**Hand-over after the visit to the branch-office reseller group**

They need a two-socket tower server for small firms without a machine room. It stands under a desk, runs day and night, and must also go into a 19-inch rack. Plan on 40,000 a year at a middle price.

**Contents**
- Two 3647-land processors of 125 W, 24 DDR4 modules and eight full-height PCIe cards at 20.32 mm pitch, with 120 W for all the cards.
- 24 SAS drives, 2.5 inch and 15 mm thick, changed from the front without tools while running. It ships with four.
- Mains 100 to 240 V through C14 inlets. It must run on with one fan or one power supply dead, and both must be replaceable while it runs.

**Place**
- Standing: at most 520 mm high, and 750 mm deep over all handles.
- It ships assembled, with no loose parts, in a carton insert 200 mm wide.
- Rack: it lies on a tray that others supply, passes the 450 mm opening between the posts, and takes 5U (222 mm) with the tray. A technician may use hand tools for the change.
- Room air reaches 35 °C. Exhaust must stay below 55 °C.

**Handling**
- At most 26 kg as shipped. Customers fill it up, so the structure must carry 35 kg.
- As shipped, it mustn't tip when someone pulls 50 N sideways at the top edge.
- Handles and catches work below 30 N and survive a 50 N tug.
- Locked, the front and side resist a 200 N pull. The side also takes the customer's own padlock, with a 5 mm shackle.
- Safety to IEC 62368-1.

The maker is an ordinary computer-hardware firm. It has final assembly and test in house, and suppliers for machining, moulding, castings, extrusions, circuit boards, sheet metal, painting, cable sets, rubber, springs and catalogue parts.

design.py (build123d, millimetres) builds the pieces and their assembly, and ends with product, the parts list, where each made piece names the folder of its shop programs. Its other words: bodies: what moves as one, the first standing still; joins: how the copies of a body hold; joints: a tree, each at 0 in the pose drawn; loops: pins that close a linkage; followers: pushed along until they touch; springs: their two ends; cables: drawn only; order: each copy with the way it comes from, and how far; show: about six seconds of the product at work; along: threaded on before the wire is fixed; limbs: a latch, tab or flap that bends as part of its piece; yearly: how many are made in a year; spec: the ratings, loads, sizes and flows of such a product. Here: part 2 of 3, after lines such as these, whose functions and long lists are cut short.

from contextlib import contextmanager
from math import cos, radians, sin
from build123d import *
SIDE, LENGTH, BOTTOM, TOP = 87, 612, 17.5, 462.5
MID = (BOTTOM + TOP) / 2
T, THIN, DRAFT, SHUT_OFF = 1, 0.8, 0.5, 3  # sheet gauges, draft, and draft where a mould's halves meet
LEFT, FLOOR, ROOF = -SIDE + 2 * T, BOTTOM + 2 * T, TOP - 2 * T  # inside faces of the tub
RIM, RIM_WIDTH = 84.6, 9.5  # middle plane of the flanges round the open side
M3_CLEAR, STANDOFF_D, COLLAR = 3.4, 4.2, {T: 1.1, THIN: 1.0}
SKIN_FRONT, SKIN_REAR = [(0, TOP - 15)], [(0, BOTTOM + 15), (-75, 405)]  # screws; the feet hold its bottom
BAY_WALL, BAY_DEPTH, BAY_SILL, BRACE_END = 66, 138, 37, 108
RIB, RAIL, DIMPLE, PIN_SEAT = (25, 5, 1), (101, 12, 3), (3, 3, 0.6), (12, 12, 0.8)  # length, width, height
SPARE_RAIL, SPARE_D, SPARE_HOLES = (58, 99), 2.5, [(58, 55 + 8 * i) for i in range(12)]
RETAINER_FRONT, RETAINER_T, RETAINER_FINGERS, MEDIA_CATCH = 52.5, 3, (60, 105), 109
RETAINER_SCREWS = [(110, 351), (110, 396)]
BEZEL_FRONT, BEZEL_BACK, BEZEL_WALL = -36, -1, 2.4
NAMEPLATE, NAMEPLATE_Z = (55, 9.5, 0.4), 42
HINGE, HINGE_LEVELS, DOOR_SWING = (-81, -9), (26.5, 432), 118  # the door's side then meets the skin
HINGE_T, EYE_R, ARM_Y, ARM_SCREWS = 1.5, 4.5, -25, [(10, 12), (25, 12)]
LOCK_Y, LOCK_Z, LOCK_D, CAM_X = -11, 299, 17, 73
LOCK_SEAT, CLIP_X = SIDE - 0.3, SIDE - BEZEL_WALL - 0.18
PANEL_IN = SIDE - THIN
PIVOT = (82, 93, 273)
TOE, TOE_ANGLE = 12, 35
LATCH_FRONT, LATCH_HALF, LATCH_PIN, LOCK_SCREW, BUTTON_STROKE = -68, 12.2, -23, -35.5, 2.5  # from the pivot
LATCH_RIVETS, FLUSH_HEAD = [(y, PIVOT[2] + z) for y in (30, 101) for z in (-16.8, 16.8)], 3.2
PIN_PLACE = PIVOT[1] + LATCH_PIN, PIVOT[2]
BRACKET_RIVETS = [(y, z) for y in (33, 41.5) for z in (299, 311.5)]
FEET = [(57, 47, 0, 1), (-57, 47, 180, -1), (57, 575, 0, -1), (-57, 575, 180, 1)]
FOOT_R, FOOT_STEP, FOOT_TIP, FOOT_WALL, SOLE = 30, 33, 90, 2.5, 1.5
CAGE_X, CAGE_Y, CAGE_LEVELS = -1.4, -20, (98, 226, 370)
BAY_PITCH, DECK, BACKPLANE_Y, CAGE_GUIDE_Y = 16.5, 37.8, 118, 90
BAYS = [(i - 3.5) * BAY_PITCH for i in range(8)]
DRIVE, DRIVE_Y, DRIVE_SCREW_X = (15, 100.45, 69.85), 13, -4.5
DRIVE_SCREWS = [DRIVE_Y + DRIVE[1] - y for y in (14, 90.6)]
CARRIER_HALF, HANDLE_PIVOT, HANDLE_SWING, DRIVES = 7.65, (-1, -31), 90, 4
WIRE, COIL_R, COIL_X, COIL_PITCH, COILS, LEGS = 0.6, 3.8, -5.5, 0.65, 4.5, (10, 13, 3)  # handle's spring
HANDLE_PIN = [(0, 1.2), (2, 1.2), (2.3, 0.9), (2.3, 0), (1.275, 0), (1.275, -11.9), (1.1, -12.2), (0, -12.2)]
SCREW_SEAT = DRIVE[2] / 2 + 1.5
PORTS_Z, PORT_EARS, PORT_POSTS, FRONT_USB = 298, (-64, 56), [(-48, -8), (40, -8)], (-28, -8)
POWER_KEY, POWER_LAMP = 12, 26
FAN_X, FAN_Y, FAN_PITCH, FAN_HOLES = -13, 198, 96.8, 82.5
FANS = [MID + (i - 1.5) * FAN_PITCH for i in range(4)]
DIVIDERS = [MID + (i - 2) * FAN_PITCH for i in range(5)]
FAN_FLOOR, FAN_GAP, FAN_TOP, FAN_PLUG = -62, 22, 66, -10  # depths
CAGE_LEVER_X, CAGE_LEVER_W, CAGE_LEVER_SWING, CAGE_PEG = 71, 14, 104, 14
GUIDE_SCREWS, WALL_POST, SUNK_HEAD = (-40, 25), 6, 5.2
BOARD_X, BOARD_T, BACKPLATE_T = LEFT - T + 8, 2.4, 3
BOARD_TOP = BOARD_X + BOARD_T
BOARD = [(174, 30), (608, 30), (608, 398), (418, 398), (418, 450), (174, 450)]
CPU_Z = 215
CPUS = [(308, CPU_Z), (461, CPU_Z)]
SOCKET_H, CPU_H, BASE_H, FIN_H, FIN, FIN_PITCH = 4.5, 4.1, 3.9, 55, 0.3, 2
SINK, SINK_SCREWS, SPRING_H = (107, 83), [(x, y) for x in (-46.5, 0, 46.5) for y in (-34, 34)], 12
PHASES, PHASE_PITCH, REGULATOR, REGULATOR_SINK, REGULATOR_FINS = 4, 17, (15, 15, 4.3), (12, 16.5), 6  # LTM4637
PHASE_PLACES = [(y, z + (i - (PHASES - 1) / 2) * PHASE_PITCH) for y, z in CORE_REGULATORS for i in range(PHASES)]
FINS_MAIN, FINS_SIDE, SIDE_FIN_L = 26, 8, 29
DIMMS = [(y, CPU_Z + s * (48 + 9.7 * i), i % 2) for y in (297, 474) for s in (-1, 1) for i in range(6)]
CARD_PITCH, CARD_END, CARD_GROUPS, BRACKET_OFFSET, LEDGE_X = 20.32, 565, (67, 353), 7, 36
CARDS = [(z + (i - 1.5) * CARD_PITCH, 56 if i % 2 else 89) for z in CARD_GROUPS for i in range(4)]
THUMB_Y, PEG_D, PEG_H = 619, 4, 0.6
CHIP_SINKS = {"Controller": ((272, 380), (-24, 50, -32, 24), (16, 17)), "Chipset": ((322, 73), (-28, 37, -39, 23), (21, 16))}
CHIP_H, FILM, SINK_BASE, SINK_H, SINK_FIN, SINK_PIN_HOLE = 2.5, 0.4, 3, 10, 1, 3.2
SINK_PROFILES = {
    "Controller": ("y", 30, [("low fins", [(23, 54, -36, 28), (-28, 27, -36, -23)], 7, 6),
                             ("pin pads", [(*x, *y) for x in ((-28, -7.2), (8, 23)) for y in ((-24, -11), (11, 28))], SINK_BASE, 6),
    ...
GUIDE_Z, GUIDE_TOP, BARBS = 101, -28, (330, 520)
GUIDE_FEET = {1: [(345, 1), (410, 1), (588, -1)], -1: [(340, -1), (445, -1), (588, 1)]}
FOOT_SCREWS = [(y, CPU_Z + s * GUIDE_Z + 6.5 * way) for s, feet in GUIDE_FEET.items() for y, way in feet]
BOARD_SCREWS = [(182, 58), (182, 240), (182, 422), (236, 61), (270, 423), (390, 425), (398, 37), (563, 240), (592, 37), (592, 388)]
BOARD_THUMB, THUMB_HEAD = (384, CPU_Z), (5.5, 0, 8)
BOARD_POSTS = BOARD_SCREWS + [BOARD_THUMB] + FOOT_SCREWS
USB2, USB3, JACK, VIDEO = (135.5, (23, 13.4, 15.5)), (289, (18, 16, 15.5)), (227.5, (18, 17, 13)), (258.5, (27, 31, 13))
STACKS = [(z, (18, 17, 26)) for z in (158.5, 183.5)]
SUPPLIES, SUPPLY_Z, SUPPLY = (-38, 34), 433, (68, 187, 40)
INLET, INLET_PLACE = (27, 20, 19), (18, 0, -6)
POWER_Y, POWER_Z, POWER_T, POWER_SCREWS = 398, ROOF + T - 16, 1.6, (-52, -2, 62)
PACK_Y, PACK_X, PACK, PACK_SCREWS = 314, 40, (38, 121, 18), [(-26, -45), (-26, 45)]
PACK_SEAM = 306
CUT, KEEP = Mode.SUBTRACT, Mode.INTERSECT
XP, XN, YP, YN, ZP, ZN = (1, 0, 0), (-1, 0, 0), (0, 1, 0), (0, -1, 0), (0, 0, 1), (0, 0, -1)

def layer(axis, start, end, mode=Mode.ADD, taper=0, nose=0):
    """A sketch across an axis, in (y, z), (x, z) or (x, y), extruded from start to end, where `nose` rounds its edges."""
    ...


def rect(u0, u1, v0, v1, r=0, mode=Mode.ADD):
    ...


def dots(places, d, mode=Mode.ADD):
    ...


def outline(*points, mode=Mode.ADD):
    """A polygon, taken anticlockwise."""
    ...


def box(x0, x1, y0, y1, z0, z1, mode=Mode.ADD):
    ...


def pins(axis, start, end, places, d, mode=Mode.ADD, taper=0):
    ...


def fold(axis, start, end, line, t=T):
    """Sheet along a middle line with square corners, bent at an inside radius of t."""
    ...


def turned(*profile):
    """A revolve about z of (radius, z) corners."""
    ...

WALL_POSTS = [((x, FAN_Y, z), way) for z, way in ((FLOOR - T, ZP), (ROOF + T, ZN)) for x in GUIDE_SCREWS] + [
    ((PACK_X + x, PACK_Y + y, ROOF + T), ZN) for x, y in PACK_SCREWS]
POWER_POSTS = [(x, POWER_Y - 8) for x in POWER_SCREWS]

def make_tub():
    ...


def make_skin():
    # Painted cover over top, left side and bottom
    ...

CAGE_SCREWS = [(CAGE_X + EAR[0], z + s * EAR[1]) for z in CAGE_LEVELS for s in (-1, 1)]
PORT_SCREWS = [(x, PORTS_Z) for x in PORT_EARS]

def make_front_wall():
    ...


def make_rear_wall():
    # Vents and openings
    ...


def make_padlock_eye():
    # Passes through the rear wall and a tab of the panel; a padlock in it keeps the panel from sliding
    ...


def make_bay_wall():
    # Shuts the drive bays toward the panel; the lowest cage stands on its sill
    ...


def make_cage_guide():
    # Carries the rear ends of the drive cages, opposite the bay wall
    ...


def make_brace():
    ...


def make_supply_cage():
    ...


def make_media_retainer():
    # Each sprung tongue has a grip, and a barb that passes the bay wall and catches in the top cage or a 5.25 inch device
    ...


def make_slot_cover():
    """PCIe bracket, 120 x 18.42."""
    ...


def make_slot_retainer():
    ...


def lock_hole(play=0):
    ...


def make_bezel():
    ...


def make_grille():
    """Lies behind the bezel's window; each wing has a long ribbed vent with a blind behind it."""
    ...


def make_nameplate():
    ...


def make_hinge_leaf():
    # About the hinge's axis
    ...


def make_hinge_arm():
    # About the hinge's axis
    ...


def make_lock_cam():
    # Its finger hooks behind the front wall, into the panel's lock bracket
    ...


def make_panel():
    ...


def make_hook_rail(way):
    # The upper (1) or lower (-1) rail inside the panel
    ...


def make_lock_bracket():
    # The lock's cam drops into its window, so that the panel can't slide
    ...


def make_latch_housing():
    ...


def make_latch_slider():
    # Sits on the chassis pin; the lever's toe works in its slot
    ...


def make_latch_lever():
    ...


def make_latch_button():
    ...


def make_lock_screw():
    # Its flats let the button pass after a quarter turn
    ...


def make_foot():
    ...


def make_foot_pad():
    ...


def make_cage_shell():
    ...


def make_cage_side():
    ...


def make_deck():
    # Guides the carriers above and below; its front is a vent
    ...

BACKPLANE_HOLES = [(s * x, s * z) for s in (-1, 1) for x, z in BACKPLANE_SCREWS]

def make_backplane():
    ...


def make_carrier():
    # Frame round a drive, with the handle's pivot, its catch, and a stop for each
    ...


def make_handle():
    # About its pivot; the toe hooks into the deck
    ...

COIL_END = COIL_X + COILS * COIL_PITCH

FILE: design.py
def make_handle_spring():
    # Throws the handle open: one leg lies on the carrier's stop, the other hooks into the handle
    bend = 1.5 * WIRE
    with BuildPart() as spring:
        with layer("x", COIL_X - COIL_PITCH / 2, COIL_END + COIL_PITCH / 2):
            Circle(COIL_R + COIL_PITCH / 2)
            Circle(COIL_R - COIL_PITCH / 2, mode=CUT)
        pins("z", 0, LEGS[0], [(COIL_X, COIL_R)], WIRE)
        with BuildLine() as leg:
            FilletPolyline(*[(COIL_END + x, -COIL_R, z) for x, z in ((0, 0), (0, LEGS[1] + bend), (bend + LEGS[2], LEGS[1] + bend))], radius=bend)
        with BuildSketch(), Locations((COIL_END, -COIL_R)):
            Circle(WIRE / 2)
        sweep(path=leg.line)
    return spring.part


def make_handle_pin():
    with BuildPart() as pin:
        turned(*HANDLE_PIN)
    return pin.part


def make_blank():
    # Shuts an empty bay; its lips stop on the decks, its legs snap into them and let go when pinched
    z = DECK - 0.1
    with BuildPart() as blank:
        with layer("x", -CARRIER_HALF, CARRIER_HALF, taper=DRAFT):
            rect(-8, 11, -z, z)
            rect(-1.9, -0.3, -z - 3, z + 3)
            rect(-6.2, 11, 1.4 - z, z - 1.4, mode=CUT)
            rect(-11, -7, -1, 1)
        with layer("x", -1.5, 1.5):
            for s in (-1, 1):
                outline((4.5, s * (z - 0.5)), (4.5, s * (z + 0.9)), (6.5, s * (z + 0.9)), (8.6, s * z), (8.6, s * (z - 0.5)))
    return blank.part


def make_port_bracket():
    a, b, y = PORT_EARS[0] + 6.5, PORT_EARS[1] - 6.5, CAGE_Y + T / 2
    with BuildPart() as bracket:
        fold("z", -9, 11, [(a - 11.5, -T / 2), (a, -T / 2), (a, y), (b, y), (b, -T / 2), (b + 11.5, -T / 2)])
        fold("x", a + 1.5 * T, b - 1.5 * T, [(y, -5), (y, -10.5), (-2, -10.5)])
        pins("z", -12, -9, PORT_POSTS, STANDOFF_D, CUT)
        pins("y", -T, 0, [(x, 0) for x in PORT_EARS], M3_CLEAR, CUT)
        pins("x", b - T, b + T, [(-11, -3.5), (-11, 5.5)], 3, CUT)
        with layer("y", y - T, y + T, CUT):
            for x, half in (*[(x, 7.2) for x in FRONT_USB], (POWER_KEY, 4)):
                rect(x - half, x + half, -3.6, 3.6)
            dots([(POWER_LAMP, -1)], 4)
    return bracket.part


def make_port_board():
    with BuildPart() as board, layer("z", 0, 1.6):
        rect(-53, 45, CAGE_Y + 2.5, 18, 1)
        dots(PORT_POSTS, 3.2, CUT)
    return board.part


# ---- Fan cage, about its middle, and fan modules, about the fan's axis ----

def make_fan_cage():
    # Four pockets for fans of 92, each with an opening for its plug
    y, floor, half = FAN_GAP + T / 2, FAN_FLOOR - T / 2, 2 * FAN_PITCH
    with BuildPart() as cage:
        fold("z", -half, half, [(FAN_TOP, -y - 6.5), (FAN_TOP, -y), (floor, -y), (floor, y), (RIM - 1.5, y), (RIM - 1.5, y + 10)])
        fold("z", -half - 3, half + 3, [(59, -y), (floor, -y), (floor, y), (59, y)])
        for s in (-1, 1):
            box(floor + 3, 59, s * FAN_GAP, s * (FAN_GAP + T), -half - 9.5, half + 9.5)
        pins("y", -y - T, y + T, [(FAN_X, z - MID) for z in FANS], 88, CUT)
        with layer("x", floor - T, floor + T, CUT):
            for z in FANS:
                rect(FAN_PLUG - 6, FAN_PLUG + 6, z - MID - 7, z - MID + 7, 1)
    return cage.part


def make_fan_divider():
    y = FAN_GAP - THIN / 2
    with BuildPart() as divider:
        fold("x", FAN_FLOOR + 2, 58, [(-y, 9), (-y, 0), (y, 0), (y, 9)], THIN)
        with layer("z", -THIN / 2, THIN / 2):
            edge = y - 1.5 * THIN
            outline((58, -edge), (64, -edge), (CAGE_LEVER_X + 7, -6), (CAGE_LEVER_X + 7, 6), (64, edge), (58, edge))
        with layer("z", -T, T, CUT):
            rect(51, 57.7, -10.5, 10.5)
            dots([(CAGE_LEVER_X, 0)], 4.1)
        pins("z", THIN / 2, THIN / 2 - (SUNK_HEAD - 4.1) / 2, [(CAGE_LEVER_X, 0)], SUNK_HEAD, CUT, 45)
    return divider.part


def make_fan_guide():
    with BuildPart() as guide:
        with layer("z", 0, 2):
            rect(FAN_FLOOR - 3, 82, -25.3, 25.3)
            dots([(x, 0) for x in GUIDE_SCREWS], M3_CLEAR, CUT)
        with layer("z", 2, 21, taper=DRAFT):
            rect(FAN_FLOOR - 3, 68, -25.3, 25.3)
        with layer("z", 21, 2, CUT, DRAFT, 1):
            rect(FAN_FLOOR - T - 0.1, 72, -23.4, 23.4, 1.3)
        with layer("z", 2, 12, taper=DRAFT):  # the cage stands on these ribs
            for x in (-50, 40):
                rect(x - 0.7, x + 0.7, -24, 24)
        pins("z", 2, 18, [(CAGE_LEVER_X - CAGE_PEG, 0)], 6.1, taper=DRAFT)
        pins("z", 0, 8, [(CAGE_LEVER_X - CAGE_PEG, 0)], 3, CUT, 1)
        pins("z", 18, 10, [(CAGE_LEVER_X - CAGE_PEG, 0)], 3, CUT, 1)
    return guide.part


def make_cage_lever():
    # About its pivot; the hook passes under the guide's peg, and the arm stops on the guide's wall
    hook = -CAGE_PEG - 3.15
    with BuildPart() as lever:
        with layer("z", 0, CAGE_LEVER_W, taper=DRAFT):
            Circle(5.5)
            outline((5, -11), (7.5, -11), (7.5, 53), (5, 53), (-2.9, 27), (-2.9, 0), (2, -4), (5, -6.5))
        with layer("z", 0, CAGE_LEVER_W - 1, taper=DRAFT):
            outline((0, 6.2), (hook - 3, 6.2), (hook - 3, -3), (hook - 0.8, -3), (hook, -1), (hook, 3.2), (-7, 3.2), (-5, -1), (0, -1))
        with layer("z", CAGE_LEVER_W, 0, CUT, DRAFT):
            outline((-0.7, 2), (5.1, 2), (5.1, 43), (4, 43), (-0.7, 26.5))
            Circle(4.3, mode=CUT)
        pins("z", CAGE_LEVER_W, 0, [(0, 0)], 4.4, CUT, DRAFT)
    return lever.part


HOLDER_Y, HOLDER_Z, HOLDER_WALL, SHELF = 20.9, 47.8, 1.35, 48.4
HOLDER_X = FAN_FLOOR - FAN_X, FAN_TOP - FAN_X
FAN_CORNERS = [(s * FAN_HOLES / 2, t * FAN_HOLES / 2) for s in (-1, 1) for t in (-1, 1)]
FAN_PEGS, FAN_SCREWS = FAN_CORNERS[::3], FAN_CORNERS[1:3]


def holder_hollow():
    z = HOLDER_Z - HOLDER_WALL
    with BuildPart() as hollow:
        with layer("y", -HOLDER_Y, HOLDER_Y - 2, taper=DRAFT, nose=0.8):
            rect(HOLDER_X[0] + 1.8, SHELF - 1.6, -z, z, 1.3)
            rect(SHELF - 0.2, HOLDER_X[1] - 1.6, -z, z, 1.3)
        with layer("y", -HOLDER_Y, FAN_PLUG + 6, taper=SHUT_OFF):
            rect(HOLDER_X[0] - 1.5, -45, -7.3, 7.3)
    return hollow.part


def finger_wells():
    with BuildPart() as wells, layer("x", HOLDER_X[1] + 1, SHELF, taper=1):
        for s in (-1, 1):
            outline((-10.2, 35 * s), (10.2, 35 * s), (12.5, 49 * s), (-12.5, 49 * s))
    return wells.part


def make_fan_holder():
    rooms = [holder_hollow(), finger_wells()]
    with BuildPart() as holder:
        with layer("y", -HOLDER_Y, HOLDER_Y, taper=DRAFT):
            rect(*HOLDER_X, -HOLDER_Z, HOLDER_Z, 1.5)
        add(rooms, mode=CUT)
        pins("y", HOLDER_Y - 2, HOLDER_Y, [(0, 0)], 88, CUT)
        pins("y", HOLDER_Y - 2, HOLDER_Y - 5, FAN_PEGS, 4)
        pins("y", HOLDER_Y - 2, HOLDER_Y, FAN_SCREWS, 5.2, CUT)
        pins("y", HOLDER_Y, HOLDER_Y - 0.9, FAN_SCREWS, 7, CUT, 45)
    return holder.part


def make_fan_latch():
    # The well's wall places its foot and stops its tip; the barb stands in the divider's window
    z = 0.3 - HOLDER_Z
    with BuildPart() as latch, layer("y", -9.5, 9.5, taper=DRAFT):
        outline((SHELF, z), (65.5, z - 0.45), (69.3, z - 1.4), (70.1, z - 1.4), (70.1, z - 0.45), (78, z - 0.45), (78, z + 9), (76.2, z + 9),
                (76.2, z + 1.4), (SHELF + 1.5, z + 1.8), (SHELF + 1.5, z + 11.9), (SHELF, z + 11.9))
    return latch.part


# ---- System board and what stands on it: x runs to the rear, y up, z off the board ----

def sink_pins(name):
    x, y = CHIP_SINKS[name][2]
    return [(s * x, t * y) for s in (-1, 1) for t in (-1, 1)]


CPU_HOLES = [(y + u, z + v) for y, z in CPUS for u, v in SINK_SCREWS]
PIN_HOLES = [(at[0] + u, at[1] + v) for name, (at, _, _) in CHIP_SINKS.items() for u, v in sink_pins(name)]


def make_system_board():
    # Its copper is supply and management only, without memory, card, drive and port lanes
    with BuildPart() as board, layer("z", 0, BOARD_T):
        outline(*BOARD)
        fillet(vertices(), 2)
        dots(BOARD_POSTS + PIN_HOLES, 3.2, CUT)
        dots(CPU_HOLES, 4.3, CUT)
    return board.part


def make_backplate():
    # Takes the heat sink's screws behind the board
    with BuildPart() as plate, layer("z", -BACKPLATE_T, 0):
        RectangleRounded(*SINK, 4)
        RectangleRounded(40, 26, 4, mode=CUT)
        dots(SINK_SCREWS, 3, CUT)
    return plate.part


def make_sink_base():
    with BuildPart() as base, layer("z", 0, BASE_H):
        Rectangle(*SINK)
        chamfer(vertices().group_by(Axis.X)[-1].sort_by(Axis.Y)[0], 7)  # marks the processor's first land
        fillet(vertices(), 2)
        dots(SINK_SCREWS, 4.3, CUT)
    return base.part


def make_fins(length, count):
    # Zipper fins, closed above and below, stacked along z
    with BuildPart() as fins:
        box(-length / 2, length / 2, 0, FIN_H, 0, (count - 1) * FIN_PITCH + FIN)
        with layer("x", -length / 2, length / 2, CUT):
            for i in range(count - 1):
                rect(FIN, FIN_H - FIN, i * FIN_PITCH + FIN, (i + 1) * FIN_PITCH)
    return fins.part


SIDE_FIN_X = SINK_SCREWS[-1][0] / 2
MAIN_W, SIDE_W = ((n - 1) * FIN_PITCH + FIN for n in (FINS_MAIN, FINS_SIDE))


def make_sink_cover():
    with BuildPart() as cover, layer("z", 0, FILM):
        Rectangle(SINK[0], MAIN_W)
        with GridLocations(2 * SIDE_FIN_X, 0, 2, 1):
            Rectangle(SIDE_FIN_L, SINK[1] - 1)
    return cover.part

def finned(axis, ends, low, high, count):
    with BuildPart() as profile, layer(axis, *ends):
        rect(low, high, 0, SINK_BASE)
        with Locations(((low + high) / 2, SINK_H / 2)), GridLocations((high - low - SINK_FIN) / (count - 1), 0, count, 1):
            Rectangle(SINK_FIN, SINK_H)
    return profile.part


def make_regulator_sink():
    x, y = (size / 2 for size in REGULATOR_SINK)
    return finned("x", (-x, x), -y, y, REGULATOR_FINS)


def sink_profile(name):
    (x0, x1, y0, y1), (axis, count, _) = CHIP_SINKS[name][1], SINK_PROFILES[name]
    return finned(axis, (x0, x1), y0, y1, count) if axis == "x" else finned(axis, (y0, y1), x0, x1, count)


def make_chip_sink(name):
    profile = sink_profile(name)
    with BuildPart() as sink:
        add(profile)
        for _, pockets, floor, cutter in SINK_PROFILES[name][2]:
            with layer("z", floor, SINK_H, CUT):
                for pocket in pockets:
                    rect(*pocket, cutter / 2 if cutter > 3 else 0)
        pins("z", 0, SINK_BASE, sink_pins(name), SINK_PIN_HOLE, CUT)
    return sink.part

def make_board_grip():
    # Wings on the knurled head of the board's thumb screw
    with BuildPart() as grip:
        with layer("z", 0, THUMB_HEAD[2] - 1, taper=1):
            Circle(4.6)
            outline((0.9, -8.5), (1.6, -3), (1.6, 3), (0.9, 8.5), (-0.9, 8.5), (-1.6, 3), (-1.6, -3), (-0.9, -8.5))
        pins("z", 0, 3, [(0, 0)], THUMB_HEAD[0] - 0.06, CUT)
        pins("z", THUMB_HEAD[2], 3, [(0, 0)], THUMB_HEAD[0] + 0.3, CUT, 1)
    return grip.part


def make_baffle_guide(side):
    """On the product's datum."""
    x, z = BOARD_TOP + T / 2, CPU_Z + side * GUIDE_Z
    with BuildPart() as guide:
        box(x + 1.5 * T, GUIDE_TOP, 224, 600, z - T / 2, z + T / 2)
        for y, way in GUIDE_FEET[side]:
            fold("y", y - 5, y + 5, [(x + 5, z), (x, z), (x, z + 11 * way)])
            pins("x", x - T, x + T, [(y, z + 6.5 * way)], M3_CLEAR, CUT)
        with layer("z", z - T, z + T, CUT):
            for y in BARBS:
                rect(BAFFLE_FOOT - 0.2, BAFFLE_FOOT + 3.8, y - 6.5, y + 6.5)
    return guide.part


SINK_TOP = BOARD_TOP + SOCKET_H + CPU_H + BASE_H + FIN_H + FILM
BAFFLE_FOOT, BAFFLE_WALL = -42, 2.2


def baffle_shape(inset=0):
    # A funnel from the fans over the memory, with a tunnel over the heat sinks
    front, rear, mouth, r = FAN_Y + FAN_GAP + 1.5, 560, 38, 1.5 * BAFFLE_WALL - inset
    lean = (mouth - BAFFLE_FOOT) * sin(radians(SHUT_OFF))
    with BuildPart() as shape:
        with layer("x", BAFFLE_FOOT, mouth + 1, taper=1):
            rect(210, 570, CPU_Z - GUIDE_Z + 0.7 + inset, CPU_Z + GUIDE_Z - 0.7 - inset)
        with layer("z", 0, TOP, KEEP):
            outline((-99, 200), (mouth, 200), (mouth, front + 9), (-33, 294), (-33, 600), (-99, 600))
            fillet(vertices().filter_by(lambda v: front < v.Y < rear), 7)
            if inset:
                offset(amount=-inset)
        fillet(edges().filter_by(lambda e: abs(e.center().Z - CPU_Z) > 90 and e.center().X > BAFFLE_FOOT + 6 and 215 < e.center().Y < 565), r)
        funnel = shape.edges()
        with layer("x", BAFFLE_FOOT, SINK_TOP + BAFFLE_WALL - inset, taper=1, nose=r):
            rect(240, 590, CPU_Z - 45.5 + inset, CPU_Z + 45.5 - inset, 5)
        fillet(edges().filter_by(lambda e: abs(e.center().Z - CPU_Z) < 50 and 260 < e.center().Y < 565 and e not in funnel
                                 and (e.center().Y < 275 or e.center().X < SINK_TOP - 3) and e.center().X > BAFFLE_FOOT + 6), 1)
        with layer("z", 0, TOP, KEEP):
            outline((BAFFLE_FOOT, front), (mouth, front + lean), (mouth, rear - lean), (BAFFLE_FOOT, rear))
    return shape.part


def make_baffle():
    outer, inner = baffle_shape(), baffle_shape(BAFFLE_WALL)
    with BuildPart() as baffle:
        add(outer)
        add(inner, mode=CUT)
        for y in BARBS:
            with layer("y", y - 6, y + 6):
                for s in (-1, 1):
                    outline(*[(BAFFLE_FOOT + u, CPU_Z + s * (GUIDE_Z - 0.7 + v)) for u, v in ((0, -1), (0, 0), (2, 1), (3, 1), (4, 0), (4, -1))])
    return baffle.part


def make_power_board():
    """About the middle of its fingers' width; y runs to the front."""
    with BuildPart() as board, layer("z", 0, POWER_T):
        outline((-64, -26), (70, -26), (70, 16), (-64, 16), (-64, 14), (-73.5, 14), (-73.5, -14), (-64, -14))
        fillet(vertices(), 0.8)
        dots([(x, POWER_Y - y) for x, y in POWER_POSTS], 3.2, CUT)
    return board.part


def make_pack_holder():
    """A tray with high ends; its side toward the panel is low, so that a finger lifts the pack out."""
    x, y, high = PACK[0] / 2 + 0.4, PACK[1] / 2 + 0.4, 2 + PACK[2] + 0.1
    with BuildPart() as holder:
        with layer("z", 0, 2):
            rect(-x - 12, 0, -y + 8, y - 8, 4)
            dots(PACK_SCREWS, M3_CLEAR, CUT)
        with layer("z", 0, high + 2, taper=DRAFT):
            rect(-x - 2.2, x + 2.2, -y - 2.8, y + 2.8, 3)
        fillet(edges().filter_by(Axis.Y).group_by(Axis.Z)[1].sort_by(Axis.X)[-1], 1)
        with layer("z", high + 2, 2, CUT, DRAFT, 1):
            rect(-x, x, -y, y, 1.4)
        with layer("z", high + 2, 8.5, CUT, SHUT_OFF, 1):
            rect(x - 6, x + 6, 1.5 - y, y - 1.5, 2)
        with layer("z", high + 2, 3, CUT, 1):  # slits free a hook in each end
            for u in (-8, 8):
                rect(u - 1.3, u + 1.3, -y - 5, y + 5)
        for s in (-1, 1):
            with layer("x", -5, 5):
                outline((s * (y + 1), high), (s * (y - 1.1), high), (s * (y - 1.1), high + 0.6), (s * y, high + 2), (s * (y + 1), high + 2))
    return holder.part - pack_windows()


def pack_windows(reach=0):
    # Under the hooks
    y = PACK[1] / 2 + 0.4
    with BuildPart() as windows, layer("z", 0, PACK[2] + 2.1, taper=SHUT_OFF):
        for s in (-1, 1):
            rect(-6.2, 6.2, s * (y - 5), s * (y + reach))
    return windows.part


def make_spring(outer, wire, length):
    with BuildPart() as spring, layer("z", 0, length):
        Circle(outer / 2)
        Circle(outer / 2 - wire, mode=CUT)
    return spring.part


LATCH_SPRING, SINK_SPRING, PIN_SPRING = (3.6, 0.4, 14), (7.6, 1.5, SPRING_H), (4.6, 0.5, 6)  # outside, wire, fitted length


# ---- Bought parts ----

PAN_HEAD, FLAT_HEAD = [(1.6, 2.4), (2.75, 1.1), (2.75, 0), (1.45, 0)], [(3.5, 0), (2.5, -1)]


def make_screw(length, d=3, head=PAN_HEAD):
    top = head[0][1]
    with BuildPart() as screw:
        turned((0, top), *head[:-1], (d / 2, head[-1][1]), (d / 2, -length), (0, -length))
        with layer("z", top, top - 1.4, CUT):
            Rectangle(2.8, 0.7)
            Rectangle(0.7, 2.8)
    return screw.part


def make_round(*steps, bore=0):
    """A stack of (diameter, from z, to z)."""
    with BuildPart() as part:
        for d, z0, z1 in steps:
            pins("z", z0, z1, [(0, 0)], d)
        if bore:
            pins("z", -50, 50, [(0, 0)], bore, CUT)
    return part.part


def make_pilot_pin(d, length, t):
    """Clinched flush in a sheet of t, in a hole 0.5 larger than d."""
    with BuildPart() as pin:
        turned((0, 0), (d / 2 + 0.29, 0), (d / 2 + 0.29, t), (d / 2, t), (d / 2, length - 1.3), (d / 2 - 1, length), (0, length))
    return pin.part


def make_socket_screw(*steps):
    blank = make_round(*steps)
    with BuildPart() as screw:
        add(blank)
        with layer("z", steps[0][2], steps[0][2] - 0.9, CUT):
            RegularPolygon(1.25, 6, major_radius=False)
    return screw.part


def make_rivet(d, grip):
    with BuildPart() as rivet:
        r, h = 0.875 * d, 0.6 * d
        with BuildSketch(Plane.XZ):
            with BuildLine():
                RadiusArc((0, h), (r, 0), (r * r + h * h) / (2 * h))
                Polyline((r, 0), (d / 2, 0), (d / 2, -grip), (r, -grip))
                RadiusArc((r, -grip), (0, -grip - h), (r * r + h * h) / (2 * h))
                Line((0, -grip - h), (0, h))
            make_face()
        revolve(axis=Axis.Z)
    return rivet.part


def make_sunk_rivet(d, head, grip):
    with BuildPart() as rivet:
        turned((0, -d / 4), (d / 4, 0), (head / 2, 0), (d / 2, (d - head) / 2), (d / 2, -grip), (0.875 * d, -grip), (0.75 * d, -grip - d / 4), (0, -grip - d / 4))
    return rivet.part


def make_thumb_screw():
    with BuildPart() as screw:
        with layer("z", 0, 9, nose=1):
            RectangleRounded(10, 10, 3)
        pins("z", -5, 0, [(0, 0)], 3)
    return screw.part


def make_energy_pack():
    """Two pairs of cells in a case of two shells."""
    (w, length, h), seam = PACK, PACK_Y - PACK_SEAM
    with BuildPart() as pack:
        with layer("y", -length / 2, length / 2):
            rect(-w / 2, w / 2, 0, h, 4)
            for s in (-1, 1):
                rect(s * (w / 2 - 0.6), s * w, h - 7.3, h - 6.5, mode=CUT)
        chamfer(edges().filter_by(lambda e: abs(e.center().Y) > length / 2 - 0.1 and e.center().Z < 5), 0.7)
        box(w / 2 - 1, w, seam - 0.7, seam + 0.7, 0, h - 7, CUT)
        pins("x", w / 2 - 2, w / 2, [(seam, h - 3.5)], 2.5)
    return pack.part


def make_clip(outer, groove):
    with BuildPart() as clip, layer("z", 0, 0.6):
        Circle(outer / 2)
        Circle(groove / 2, mode=CUT)
        rect(0, outer, -0.42 * groove, 0.42 * groove, mode=CUT)
    return clip.part


def make_lock_clip():
    with BuildPart() as clip, layer("x", -0.6, 0):
        rect(-7, 9, -8, 8, 1)
        rect(-8, 4.5, -4.5, 4.5, mode=CUT)
    return clip.part


def make_lock_body():
    with BuildPart() as body:
        pins("x", LOCK_SEAT, SIDE + 1.8, [(0, 0)], LOCK_D, taper=20)
        pins("x", SIDE, SIDE + 1, [(0, 8.8), (8.4, 0)], 1.8)  # index marks
        with layer("x", CAM_X + 2.2, LOCK_SEAT):
            lock_hole()
        with layer("x", CLIP_X - 0.6, CLIP_X, CUT):
            Circle(7)
            Rectangle(9, 9, mode=CUT)
        pins("x", CAM_X, SIDE + 2, [(0, 0)], 8.1, CUT)
    return body.part


def make_lock_plug():
    with BuildPart() as plug:
        pins("x", CAM_X + 2, SIDE + 1.6, [(0, 0)], 8)
        box(CAM_X + 0.05, CAM_X + 2, -2.5, 2.5, -2.5, 2.5)
        pins("x", CAM_X, CAM_X + 6, [(0, 0)], 3, CUT)
        with layer("x", SIDE - 3, SIDE + 2, CUT):  # tubular keyway
            Circle(3.2)
            Circle(2.2, mode=CUT)
    return plug.part


def make_drive():
    """2.5 inch drive with its SFF-8680 plug."""
    (w, length, h), rear = DRIVE, DRIVE_Y + DRIVE[1]
    with BuildPart() as drive:
        box(-w / 2, w / 2, DRIVE_Y, rear, -h / 2, h / 2)
        box(-w / 2, -0.6, rear - 5.2, rear, -22, 22, CUT)
        box(-4.6, -3.4, rear - 5.2, rear - 0.3, -17, 17)
        for s in (-1, 1):
            pins("z", s * h / 2, s * (h / 2 - 4.5), [(DRIVE_SCREW_X, y) for y in DRIVE_SCREWS], 3, CUT)
            pins("x", -w / 2, 4 - w / 2, [(y, s * 61.72 / 2) for y in DRIVE_SCREWS], 3, CUT)
    return drive.part


def make_socket(length, width, height, slot, depth, lead=0.6):
    """A connector body with a funnelled slot for a card's edge or a plug."""
    with BuildPart() as socket:
        box(-length / 2, length / 2, -width / 2, width / 2, 0, height)
        with layer("z", height, height - depth, CUT):
            Rectangle(*slot)
        with layer("z", height, height - lead, CUT, 45):
            Rectangle(slot[0] + 2 * lead, slot[1] + 2 * lead)
    return socket.part


def make_memory_slot():
    """DDR4 socket for a card 133.35 long."""
    with BuildPart() as slot:
        box(-71, 71, -3.15, 3.15, 0, 6)
        for s in (-1, 1):
            box(s * 64.5, s * 71, -3.15, 3.15, 0, 18)
            box(s * 68, s * 74, -2.6, 2.6, 14, 25)
        box(-66.7, 66.7, -0.68, 0.68, 1.2, 19, CUT)  # the contacts pinch the card
    return slot.part


def make_memory():
    """DDR4 DIMM, 133.35 x 31.25."""
    with BuildPart() as dimm:
        box(-66.675, 66.675, -0.7, 0.7, 0, 31.25)
        with layer("y", -1.8, 1.8), Locations((0, 18)), GridLocations(13.5, 0, 9, 1):
            Rectangle(10, 13)
    return dimm.part


def make_block(length, width, height):
    with BuildPart() as block:
        box(-length / 2, length / 2, -width / 2, width / 2, 0, height)
    return block.part


def make_jack(depth, width, height):
    """RJ45 jacks, one over the other, their mouths at x = 0."""
    with BuildPart() as jack:
        box(-depth, 0, -width / 2, width / 2, 0, height)
        for z in range(0, height, JACK[1][2]):
            box(-11.3, 0, -5.95, 5.95, z + 1.2, z + 8, CUT)
            box(-11.3, 0, -3.15, 3.15, z + 8, z + 9.6, CUT)
            box(-11.3, 0, -2.03, 2.03, z + 9.6, z + 11.6, CUT)
            box(-11.3, -2.4, -3.15, 3.15, z + 9.6, z + 11.6, CUT)
    return jack.part


def make_usb(depth, width, height):
    """USB A sockets, one over the other, their mouths at x = 0."""
    with BuildPart() as port:
        box(-depth, 0, -width / 2, width / 2, 0, height)
        with layer("x", -9, 0, CUT), Locations((0, height / 2)), GridLocations(0, 8.6, 1, round(height / 8)):
            Rectangle(12.5, 5.12)
            rect(-5.55, 5.55, 0.1, 1.94, mode=CUT)
    return port.part


def make_video_socket(depth, width, height):
    """DE-15 socket with its two screw posts."""
    with BuildPart() as socket:
        box(-depth, 0, -width / 2, width / 2, 0, height)
        with layer("x", 0, 5), Locations((0, height / 2)):
            outline((-8.7, 3.95), (-7.3, -3.95), (7.3, -3.95), (8.7, 3.95))
            fillet(vertices(), 2.4)
            with GridLocations(25, 0, 2, 1):
                RegularPolygon(2.4, 6, major_radius=False)
                Circle(1.2, mode=CUT)
            with GridLocations(2.29, 1.98, 5, 3):
                Circle(0.55, mode=CUT)
    return socket.part


def make_fan_frame():
    """Standard fan of 92, its holes 82.5 apart."""
    back = HOLDER_Y - 2
    with BuildPart() as frame:
        with layer("y", back - 38, back, nose=1):
            RectangleRounded(92, 92, 4)
        with layer("y", back - 38, back, CUT):
            Circle(44)
            dots(FAN_CORNERS, 4.3)
        with layer("y", back - 4, back):
            Circle(18)
            Rectangle(90, 3)
            Rectangle(3, 90)
        pins("y", -10, back - 4, [(0, 0)], 6)
        box(-57, -45, FAN_PLUG - 4, FAN_PLUG + 4, -5, 5)
    return frame.part


def make_fan_rotor():
    with BuildPart() as rotor:
        pins("y", -17, HOLDER_Y - 6.2, [(0, 0)], 36)
        for i in range(7):
            with layer(Plane(Rot(0, i * 360 / 7, 0) * Rot(0, 0, 50)), 15, 41):
                Rectangle(30, 1.4)
        pins("y", -10.1, HOLDER_Y, [(0, 0)], 6.1, CUT)
    return rotor.part


def make_supply():
    """About the middle of its rear face."""
    x, length, z = SUPPLY[0] / 2, SUPPLY[1], SUPPLY[2] / 2
    with BuildPart() as supply:
        with layer("y", -length, 0):
            rect(-x, x, -z, z, 1.5)
        box(-22, 22, -length - 12, -length, 3.2, 4.8)
        box(x - 4, x, -45, 0, 9, 17, CUT)
        pins("y", -3, 0, [(-15, 0)], 35, CUT)
        with layer("y", -INLET[1], 0, CUT), Locations(INLET_PLACE[::2]):
            Rectangle(*INLET[::2])
        with layer("z", -2.5, 2.5):  # handle
            rect(0.5 - x, 4, -7, 24, 4)
            rect(4 - x, 0, -3, 20, mode=CUT)
    return supply.part


def make_inlet():
    """IEC 60320 C14; the earth pin is the longest."""
    with BuildPart() as inlet:
        with layer("y", -INLET[1], 0):
            Rectangle(*INLET[::2])
        with layer("y", -18, 0, CUT):
            Rectangle(24.25, 16.3)
        for x, z, tip in ((-7, -2, -6), (7, -2, -6), (0, 2, -3)):
            box(x - 1, x + 1, -18, tip, z - 2, z + 2)
    return inlet.part


def make_supply_latch():
    x = SUPPLY[0] / 2
    with BuildPart() as latch, layer("z", 10, 16):
        outline((x - 1.2, -45), (x - 0.2, -45), (x - 0.2, -8), (x + 1.8, -2.5), (x + 1.8, -1.2), (x - 0.2, -1.2), (x - 0.2, 22), (x - 1.7, 22),
                (x - 1.7, 9), (x - 1.2, 9))
    return latch.part


# ---- Places ----

def aim(point, way):
    return Plane(point, z_dir=way).location


def on_board(y, z, h=0):
    return Plane((BOARD_TOP + h, y, z), YP, XP).location


CAGES = [Pos(CAGE_X, CAGE_Y, z) for z in CAGE_LEVELS]
ALL_BAYS = [cage * Pos(x) for cage in CAGES for x in BAYS]
FILLED, EMPTY = ALL_BAYS[:DRIVES], ALL_BAYS[DRIVES:]
FOOT_PLACES = [Pos(x, y) * Rot(0, 0, toe) for x, y, toe, _ in FEET]
FAN_PLACES = [Pos(FAN_X, FAN_Y, z) for z in FANS]
SUPPLY_PLACES = [Pos(x, LENGTH, SUPPLY_Z) for x in SUPPLIES]
LEVER_LEVELS = [DIVIDERS[0] - THIN / 2 - CAGE_LEVER_W, DIVIDERS[-1] + THIN / 2]
BASE_LEVEL = SOCKET_H + CPU_H  # the grease under every sink has no thickness
FIN_LEVEL = BASE_LEVEL + BASE_H
PIN_LEVEL = CHIP_H + SINK_BASE + PIN_SPRING[2]
SHOULDER = BOARD_T + FIN_LEVEL + SPRING_H
POWER_PLACE = Plane((0, POWER_Y, POWER_Z), XP, ZN).location
PACK_PLACE = Plane((PACK_X, PACK_Y, ROOF + T - WALL_POST), XP, ZN).location
PORT_LEVEL = PORTS_Z - 11 + WALL_POST
LATCH, LOCK = Pos(PIVOT), Pos(0, LOCK_Y, LOCK_Z)

if __name__ == "__main__":
    short_screw, screw, long_screw = (make_screw(n) for n in (4, 6, 8))
    tapping_screw, fan_screw = make_screw(9.5, 2.9), make_screw(12, 5, FLAT_HEAD)
    post6, post8, post16 = (make_round((STANDOFF_D, 0, n), bore=3) for n in (6, 8, 16))
    foot, pad, leaf, arm = make_foot(), make_foot_pad(), make_hinge_leaf(), make_hinge_arm()
    foot_nut, foot_spring = make_round((5.4, -0.9, 0), (7.9, 0, 2), bore=4), make_round((15, 0, 0.7), bore=8.4)
    foot_screw = make_socket_screw((15, 0, 3), (8, -4.2, 0), (4, -9.2, -4.2))
    hinge_pin, handle_spring, wave_washer = make_pilot_pin(3, 6, HINGE_T), make_handle_spring(), make_round((9, 0, 1), bore=4.3)
    shell, cage_side, deck, backplane = make_cage_shell(), make_cage_side(), make_deck(), make_backplane()
    carrier, handle, handle_pin, drive, blank = make_carrier(), make_handle(), make_handle_pin(), make_drive(), make_blank()
    drive_screw, drive_socket = make_socket_screw((5, 0, 1.1), (3, -4.5, 0)), make_socket(42, 5.6, 9.7, (34.4, 1.5), 5.2, 1)
    divider, fan_guide, cage_lever, holder, fan_latch = make_fan_divider(), make_fan_guide(), make_cage_lever(), make_fan_holder(), make_fan_latch()
    fan_frame, fan_rotor, fan_socket = make_fan_frame(), make_fan_rotor(), make_socket(12, 14, 10.5, (8.4, 10.4), 5.2, 1.2)
    cpu_socket, cpu, chip = make_socket(80, 60, SOCKET_H + 2, (76.1, 56.6), 2), make_block(76, 56.5, CPU_H), make_block(27, 25, CHIP_H)
    backplate, sink_base, sink_cover = make_backplate(), make_sink_base(), make_sink_cover()
    main_fins, side_fins = make_fins(SINK[0], FINS_MAIN), make_fins(SIDE_FIN_L, FINS_SIDE)
    sink_screw = make_socket_screw((8, 0, 3), (4, -SHOULDER, 0), (3, -SHOULDER - BACKPLATE_T, -SHOULDER))
    sink_spring, regulator, regulator_sink = make_spring(*SINK_SPRING), make_block(*REGULATOR), make_regulator_sink()
    push_pin, pin_spring = make_round((6, PIN_LEVEL, PIN_LEVEL + 1.2), (3, -BOARD_T, PIN_LEVEL), (4, -BOARD_T - 1.5, -BOARD_T), bore=1.2), make_spring(*PIN_SPRING)
    memory_slot, memory, stack, usb = make_memory_slot(), make_memory(), make_jack(*STACKS[0][1]), make_usb(14, 14, 6.8)
    card_slots = {n: make_socket(n, 7.5, 11, (n - 4, 1.8), 7.6) for n in (56, 89)}

    cover, retainer, thumb_screw = make_slot_cover(), make_slot_retainer(), make_thumb_screw()
    supply, supply_latch, supply_socket = make_supply(), make_supply_latch(), make_socket(50, 13.8, 16, (44.4, 1.8), 12, 2)
    rivet2, rivet25 = make_sunk_rivet(2, FLUSH_HEAD - 0.1, T + THIN), make_rivet(2.5, T + THIN)
    lever_rivet = make_sunk_rivet(4, SUNK_HEAD, THIN + CAGE_LEVER_W + 1)
    gasket, inlet, spare_screw = make_block(1.1, 5, 400), make_inlet(), make_socket_screw((6.5, 0, 1.5), (3, -3.5, 0))
    assembly = Compound(children=[
        Location() * make_tub(),  # Tub-1
        Location() * make_skin(),  # Skin-1
        Location() * make_front_wall(),  # Front wall-1
        Location() * make_rear_wall(),  # Rear wall-1
        Location() * make_padlock_eye(),  # Padlock eye-1
        Location() * make_bay_wall(),  # Bay wall-1
        Location() * make_brace(),  # Brace-1

        Location() * make_cage_guide(),  # Cage guide-1
        Location() * make_supply_cage(),  # Supply cage-1
        *[aim((x, y, z), way) * short_screw for y, way, places in ((-T, YN, SKIN_FRONT), (LENGTH + T, YP, SKIN_REAR)) for x, z in places],  # Skin screw
        *[aim((LEFT - T, y, z), XP) * post8 for y, z in BOARD_POSTS],  # Board standoff
        *[aim(point, way) * post6 for point, way in WALL_POSTS],  # Wall standoff
        *[aim((x, y, ROOF + T), ZN) * post16 for x, y in POWER_POSTS],  # Long standoff
        Pos(BAY_WALL + T) * make_media_retainer(),  # Media retainer-1
        *[aim((BAY_WALL + T + RETAINER_T, y, z), XP) * short_screw for y, z in RETAINER_SCREWS],  # Retainer screw
        *[aim((BAY_WALL + T + RAIL[2], y, z), XP) * spare_screw for y, z in SPARE_HOLES],  # Spare screw
        aim((BAY_WALL + PIN_SEAT[2], *PIN_PLACE), XP) * make_pilot_pin(4, 7, T),  # Latch pin-1
        *[place * foot for place in FOOT_PLACES],  # Foot
        *[place * pad for place in FOOT_PLACES],  # Foot pad
        *[place * Pos(0, 0, FLOOR) * foot_nut for place in FOOT_PLACES],  # Foot nut
        *[place * Pos(0, 0, BOTTOM - FOOT_WALL - 0.7) * foot_spring for place in FOOT_PLACES],  # Foot spring
        *[aim((x, y, FLOOR - T - 4.2), ZN) * foot_screw for x, y, _, _ in FEET],  # Foot screw
        Pos(0, 0, MID) * make_bezel(),  # Bezel-1
        Pos(0, 0, MID) * make_grille(),  # Grille-1
        Plane((0, BEZEL_FRONT + NAMEPLATE[2], NAMEPLATE_Z), XP, YN).location * make_nameplate(),  # Nameplate-1
        *[Pos(*HINGE, z) * leaf for z in HINGE_LEVELS],  # Hinge leaf
        *[Pos(*HINGE, z) * hinge_pin for z in HINGE_LEVELS],  # Hinge pin
        *[Pos(*HINGE, z) * arm for z in HINGE_LEVELS],  # Hinge arm
        *[aim((HINGE[0] + x, ARM_Y + HINGE_T, level + z), YP) * tapping_screw for level in HINGE_LEVELS for x, z in ARM_SCREWS],  # Arm screw
        LOCK * make_lock_body(),  # Lock body-1
        LOCK * make_lock_plug(),  # Lock plug-1
        LOCK * Pos(CLIP_X) * make_lock_clip(),  # Lock clip-1
        LOCK * Pos(CAM_X) * make_lock_cam(),  # Lock cam-1
        aim((CAM_X, LOCK_Y, LOCK_Z), XN) * short_screw,  # Cam screw-1
        Location() * make_panel(),  # Panel-1
        Location() * make_hook_rail(1),  # Upper rail-1
        Location() * make_hook_rail(-1),  # Lower rail-1
        Location() * make_lock_bracket(),  # Lock bracket-1
        *[aim((SIDE, y, z), XP) * rivet25 for y, z in BRACKET_RIVETS],  # Bracket rivet
        *[aim((SIDE, y, z), XP) * rivet2 for y, z in LATCH_RIVETS],  # Latch rivet
        *[Pos(PANEL_IN - 0.55, y, MID - 200) * gasket for y in (4.5, LENGTH - 7)],  # Gasket
        LATCH * make_latch_housing(),  # Latch housing-1
        LATCH * make_latch_slider(),  # Latch slider-1
        LATCH * make_latch_lever(),  # Latch lever-1
        LATCH * make_latch_button(),  # Latch button-1
        LATCH * Pos(0, 0, -14) * make_round((3.06, 0, 28), bore=2),  # Lever pin-1
        LATCH * aim((1.3, -28, 0), YP) * make_spring(*LATCH_SPRING),  # Latch spring-1
        LATCH * Plane((4.2, LOCK_SCREW, 0), YP, XP).location * make_lock_screw(),  # Lock screw-1
        LATCH * Plane((0.23, LOCK_SCREW, 0), YP, XP).location * make_clip(6, 2.3),  # Lock screw clip-1
        *[cage * shell for cage in CAGES],  # Cage shell
        *[cage * cage_side for cage in CAGES],  # Cage side
        *[cage * Rot(0, a, 0) * deck for cage in CAGES for a in (0, 180)],  # Deck
        *[cage * Plane((0, BACKPLANE_Y + 2, 0), XP, YN).location * backplane for cage in CAGES],  # Backplane
        *[bay * Plane((-4, BACKPLANE_Y, 0), ZP, YN).location * drive_socket for bay in ALL_BAYS],  # Drive socket
        *[cage * aim((x, BACKPLANE_Y + 2, z), YP) * screw for cage in CAGES for x, z in BACKPLANE_HOLES],  # Backplane screw
        *[aim((x, -THIN, z), YN) * short_screw for x, z in CAGE_SCREWS],  # Cage screw
        *[bay * carrier for bay in FILLED],  # Carrier
        *[bay * Pos(0, *HANDLE_PIVOT) * handle for bay in FILLED],  # Handle
        *[bay * Pos(0, *HANDLE_PIVOT) * handle_spring for bay in FILLED],  # Handle spring
        *[bay * aim((4.8, *HANDLE_PIVOT), XP) * handle_pin for bay in FILLED],  # Handle pin
        *[bay * drive for bay in FILLED],  # Drive
        *[bay * aim((DRIVE_SCREW_X, y, s * SCREW_SEAT), (0, 0, s)) * drive_screw for bay in FILLED for y in DRIVE_SCREWS for s in (-1, 1)],  # Drive screw
        *[bay * blank for bay in EMPTY],  # Blank
        Pos(0, 0, PORTS_Z) * make_port_bracket(),  # Port bracket-1
        Pos(0, 0, PORT_LEVEL) * make_port_board(),  # Port board-1
        *[Pos(x, y, PORTS_Z - 11) * post6 for x, y in PORT_POSTS],  # Port standoff
        *[Pos(x, y, PORT_LEVEL + 1.6) * screw for x, y in PORT_POSTS],  # Port board screw
        *[aim((x, -T, z), YN) * short_screw for x, z in PORT_SCREWS],  # Port screw
        *[Pos(x, CAGE_Y, PORT_LEVEL + 1.6) * Rot(0, 0, -90) * usb for x in FRONT_USB],  # Front USB
        Pos(0, FAN_Y, MID) * make_fan_cage(),  # Fan cage-1
        *[Pos(0, FAN_Y, z) * Rot(180 * (z > MID), 0, 0) * divider for z in DIVIDERS],  # Fan divider
        *[Plane((0, FAN_Y, z + way[2] * WALL_POST), XP, way).location * fan_guide for (_, _, z), way in WALL_POSTS[:4:2]],  # Fan guide
        *[aim(point, way) * Pos(0, 0, WALL_POST + 2) * screw for point, way in WALL_POSTS],  # Wall screw
        *[Pos(CAGE_LEVER_X, FAN_Y, z) * cage_lever for z in LEVER_LEVELS],  # Cage lever
        *[Pos(CAGE_LEVER_X, FAN_Y, z + rise) * wave_washer for z, rise in zip(LEVER_LEVELS, (-1, CAGE_LEVER_W))],  # Lever washer
        *[aim((CAGE_LEVER_X, FAN_Y, z), way) * Pos(0, 0, THIN / 2) * lever_rivet for z, way in zip(DIVIDERS[::4], (ZP, ZN))],  # Lever rivet
        *[place * holder for place in FAN_PLACES],  # Fan holder
        *[place * fan_latch for place in FAN_PLACES],  # Fan latch
        *[place * fan_frame for place in FAN_PLACES],  # Fan
        *[place * fan_rotor for place in FAN_PLACES],  # Fan rotor
        *[place * aim((x, HOLDER_Y, z), YP) * fan_screw for place in FAN_PLACES for x, z in FAN_SCREWS],  # Fan screw
        on_board(0, 0, -BOARD_T) * make_system_board(),  # System board-1
        *[on_board(y, z) * screw for y, z in BOARD_SCREWS],  # Board screw
        on_board(*BOARD_THUMB) * make_socket_screw(THUMB_HEAD, (3, -6, 0)),  # Board thumb screw-1
        on_board(*BOARD_THUMB, 1) * make_board_grip(),  # Board grip-1
        *[on_board(FAN_Y + FAN_PLUG, z) * fan_socket for z in FANS],  # Fan socket
        *[on_board(*at) * cpu_socket for at in CPUS],  # Processor socket
        *[on_board(*at, SOCKET_H) * cpu for at in CPUS],  # Processor
        *[on_board(*at, -BOARD_T) * backplate for at in CPUS],  # Backplate
        *[on_board(*at, BASE_LEVEL) * Rot(0, 0, turn) * sink_base for at, turn in zip(CPUS, (0, 180))],  # Sink base
        *[on_board(y, z + MAIN_W / 2, FIN_LEVEL) * Rot(90, 0, 0) * main_fins for y, z in CPUS],  # Main fins
        *[on_board(y + u, z + v + SIDE_W / 2, FIN_LEVEL) * Rot(90, 0, 0) * side_fins for y, z in CPUS for u in (-SIDE_FIN_X, SIDE_FIN_X) for v in (-33.8, 33.8)],  # Side fins
        *[on_board(*at, FIN_LEVEL + FIN_H) * sink_cover for at in CPUS],  # Sink cover
        *[on_board(*at, FIN_LEVEL) * sink_spring for at in CPU_HOLES],  # Sink spring
        *[on_board(*at, FIN_LEVEL + SPRING_H) * sink_screw for at in CPU_HOLES],  # Sink screw
        *[on_board(*at) * regulator for at in PHASE_PLACES],  # Regulator
        *[on_board(*at, REGULATOR[2]) * regulator_sink for at in PHASE_PLACES],  # Regulator sink
        on_board(*CHIP_SINKS["Controller"][0]) * chip,  # Controller-1
        on_board(*CHIP_SINKS["Chipset"][0]) * chip,  # Chipset-1
        on_board(*CHIP_SINKS["Controller"][0], CHIP_H) * make_chip_sink("Controller"),  # Controller sink-1
        on_board(*CHIP_SINKS["Chipset"][0], CHIP_H) * make_chip_sink("Chipset"),  # Chipset sink-1
        *[on_board(*at) * push_pin for at in PIN_HOLES],  # Push pin
        *[on_board(*at, CHIP_H + SINK_BASE) * pin_spring for at in PIN_HOLES],  # Pin spring
        *[on_board(y, z) * memory_slot for y, z, white in DIMMS if white],  # White slot
        *[on_board(y, z) * memory_slot for y, z, white in DIMMS if not white],  # Black slot
        *[on_board(y, z, 1.2) * memory for colour in (1, 0) for y, z, white in DIMMS if white == colour],  # Memory
        *[on_board(CARD_END - n / 2, z) * card_slots[n] for z, n in CARDS[::2]],  # Long card slot
        *[on_board(CARD_END - n / 2, z) * card_slots[n] for z, n in CARDS[1::2]],  # Short card slot
        on_board(LENGTH, JACK[0]) * make_jack(*JACK[1]),  # Network jack-1
        *[on_board(LENGTH, z) * stack for z, _ in STACKS],  # Network stack
        on_board(LENGTH, USB2[0]) * make_usb(*USB2[1]),  # Rear USB-1
        on_board(LENGTH, USB3[0]) * make_usb(*USB3[1]),  # Fast USB-1
        on_board(LENGTH, VIDEO[0]) * make_video_socket(*VIDEO[1]),  # Video socket-1
        on_board(POWER_Y, POWER_Z - POWER_T / 2) * make_socket(33, 8, 11, (28.3, 1.7), 9),  # Power socket-1
        Location() * make_baffle_guide(1),  # Upper baffle guide-1
        Location() * make_baffle_guide(-1),  # Lower baffle guide-1
        *[on_board(y, z, T) * long_screw for y, z in FOOT_SCREWS],  # Guide screw
        Location() * make_baffle(),  # Baffle-1
        POWER_PLACE * make_power_board(),  # Power board-1
        *[aim((x, y, POWER_Z - POWER_T), ZN) * screw for x, y in POWER_POSTS],  # Power screw
        *[Plane((x, LENGTH - SUPPLY[1] - 16.7, SUPPLY_Z + 4), XP, YP).location * supply_socket for x in SUPPLIES],  # Supply socket
        *[place * supply for place in SUPPLY_PLACES],  # Supply
        *[place * Pos(INLET_PLACE) * inlet for place in SUPPLY_PLACES],  # Mains inlet
        *[place * supply_latch for place in SUPPLY_PLACES],  # Supply latch
        PACK_PLACE * make_pack_holder(),  # Pack holder-1
        PACK_PLACE * Pos(0, 0, 2) * make_energy_pack(),  # Energy pack-1
        *[Pos(LEDGE_X + T / 2, LENGTH - T, z + BRACKET_OFFSET) * cover for z, _ in CARDS],  # Slot cover
        *[Pos(LEDGE_X + T / 2 + THIN, LENGTH, z + BRACKET_OFFSET) * retainer for z in CARD_GROUPS],  # Slot retainer
        *[aim((LEDGE_X + 1.5 * T + THIN, THUMB_Y, z + BRACKET_OFFSET), XP) * thumb_screw for z in CARD_GROUPS],  # Thumb screw
    ])


# ---- Product ----

def copies(name, count, first=1):
    return [f"{name}-{i}" for i in range(first, first + count)]


def one(*names):
    return [f"{name}-1" for name in names]


def put(what, way, travel=60):
    return {"put": [what] if isinstance(what, str) else what, "from": way, "travel": travel}

def steer(what, *path):
    return {"put": [what] if isinstance(what, str) else what, "path": path}


def group(name, first, *steps):
    return {"group": name, "steps": [{"put": [first]}, *steps]}


def made(material, finish, *names):
    return {name: {"folder": name.lower().replace(" ", "_"), "material": material, "finish": finish} for name in names}


def bought(what, *names, **more):
    return {name: {"bought": what, **more} for name in names}


def unit(what, finish, material, grams, *names, **more):
    return bought(what, *names, finish=finish, material=material, grams=grams, **more)


def thread(d, pitch, start, end, male=True):
    return {"male": male, "d": d, "pitch": pitch, "from": start, "to": end}


def joint(name, kind, on, at, axis, limits, **more):
    return {"name": name, "type": kind, "on": on, "moves": name, "at": at, "axis": axis, **({"range": limits} if limits else {}), **more}


def cable(d, finish, *through):
    return {"d": d, "finish": finish, "through": [["frame", at, way] for at, way in through]}


def spot(place, *point):
    return list((place * Pos(*point)).position)


ZINC, RESIN, BLACK, BLUE, PORT = "galvanised steel DX51D", "PC-ABS V0", "#1c1c1e plastic", "#5068c8 plastic", "#7a2340 plastic"
PAINT, POWER_UNIT = "#1e1e20 paint", "hot-plug power supply 100-240 V, 12 V 800 W, fused, C14 inlet"

N_POSTS, N_DIMMS, N_BAYS, N_PHASES = len(BOARD_POSTS), len(DIMMS), len(ALL_BAYS), len(PHASE_PLACES)
FOUR, TWO, THREE, FITTED = range(1, 5), (1, 2), (1, 2, 3), range(1, DRIVES + 1)
UNLOCKED = {"key": 90, "lock screw": 90, "button": BUTTON_STROKE}
OPENED = {**UNLOCKED, "lever": 2 * TOE_ANGLE, "lift": 200}
DOOR_OPEN = {"key": 90, "door": -DOOR_SWING}
SLOTS = copies("White slot", N_DIMMS // 2) + copies("Black slot", N_DIMMS // 2)
ON_BOARD = [*SLOTS, *copies("Long card slot", 4), *copies("Short card slot", 4), *copies("Fan socket", 4), *copies("Processor socket", 2),
            *copies("Regulator", N_PHASES), *copies("Network stack", 2), *one("Network jack", "Rear USB", "Fast USB", "Video socket", "Power socket", "Controller", "Chipset")]

pieces = {
    **made(ZINC, "zinc steel", "Tub", "Front wall", "Rear wall", "Bay wall", "Brace", "Cage guide", "Supply cage", "Slot cover", "Slot retainer",
           "Hinge leaf", "Hinge arm", "Lock cam", "Upper rail", "Lower rail", "Lock bracket", "Cage shell", "Cage side", "Deck",
           "Port bracket", "Fan cage", "Fan divider", "Backplate", "Upper baffle guide", "Lower baffle guide", "Padlock eye"),
    **made(ZINC, PAINT, "Skin", "Panel", "Latch housing"),
    **made(RESIN, "#38383a plastic", "Bezel", "Grille"),
    **made(RESIN, BLACK, "Foot", "Carrier", "Handle", "Blank", "Fan guide", "Fan holder", "Latch button"),
    **made(RESIN, BLUE, "Media retainer", "Cage lever", "Pack holder", "Board grip"),
    **made(RESIN, PORT, "Fan latch"),
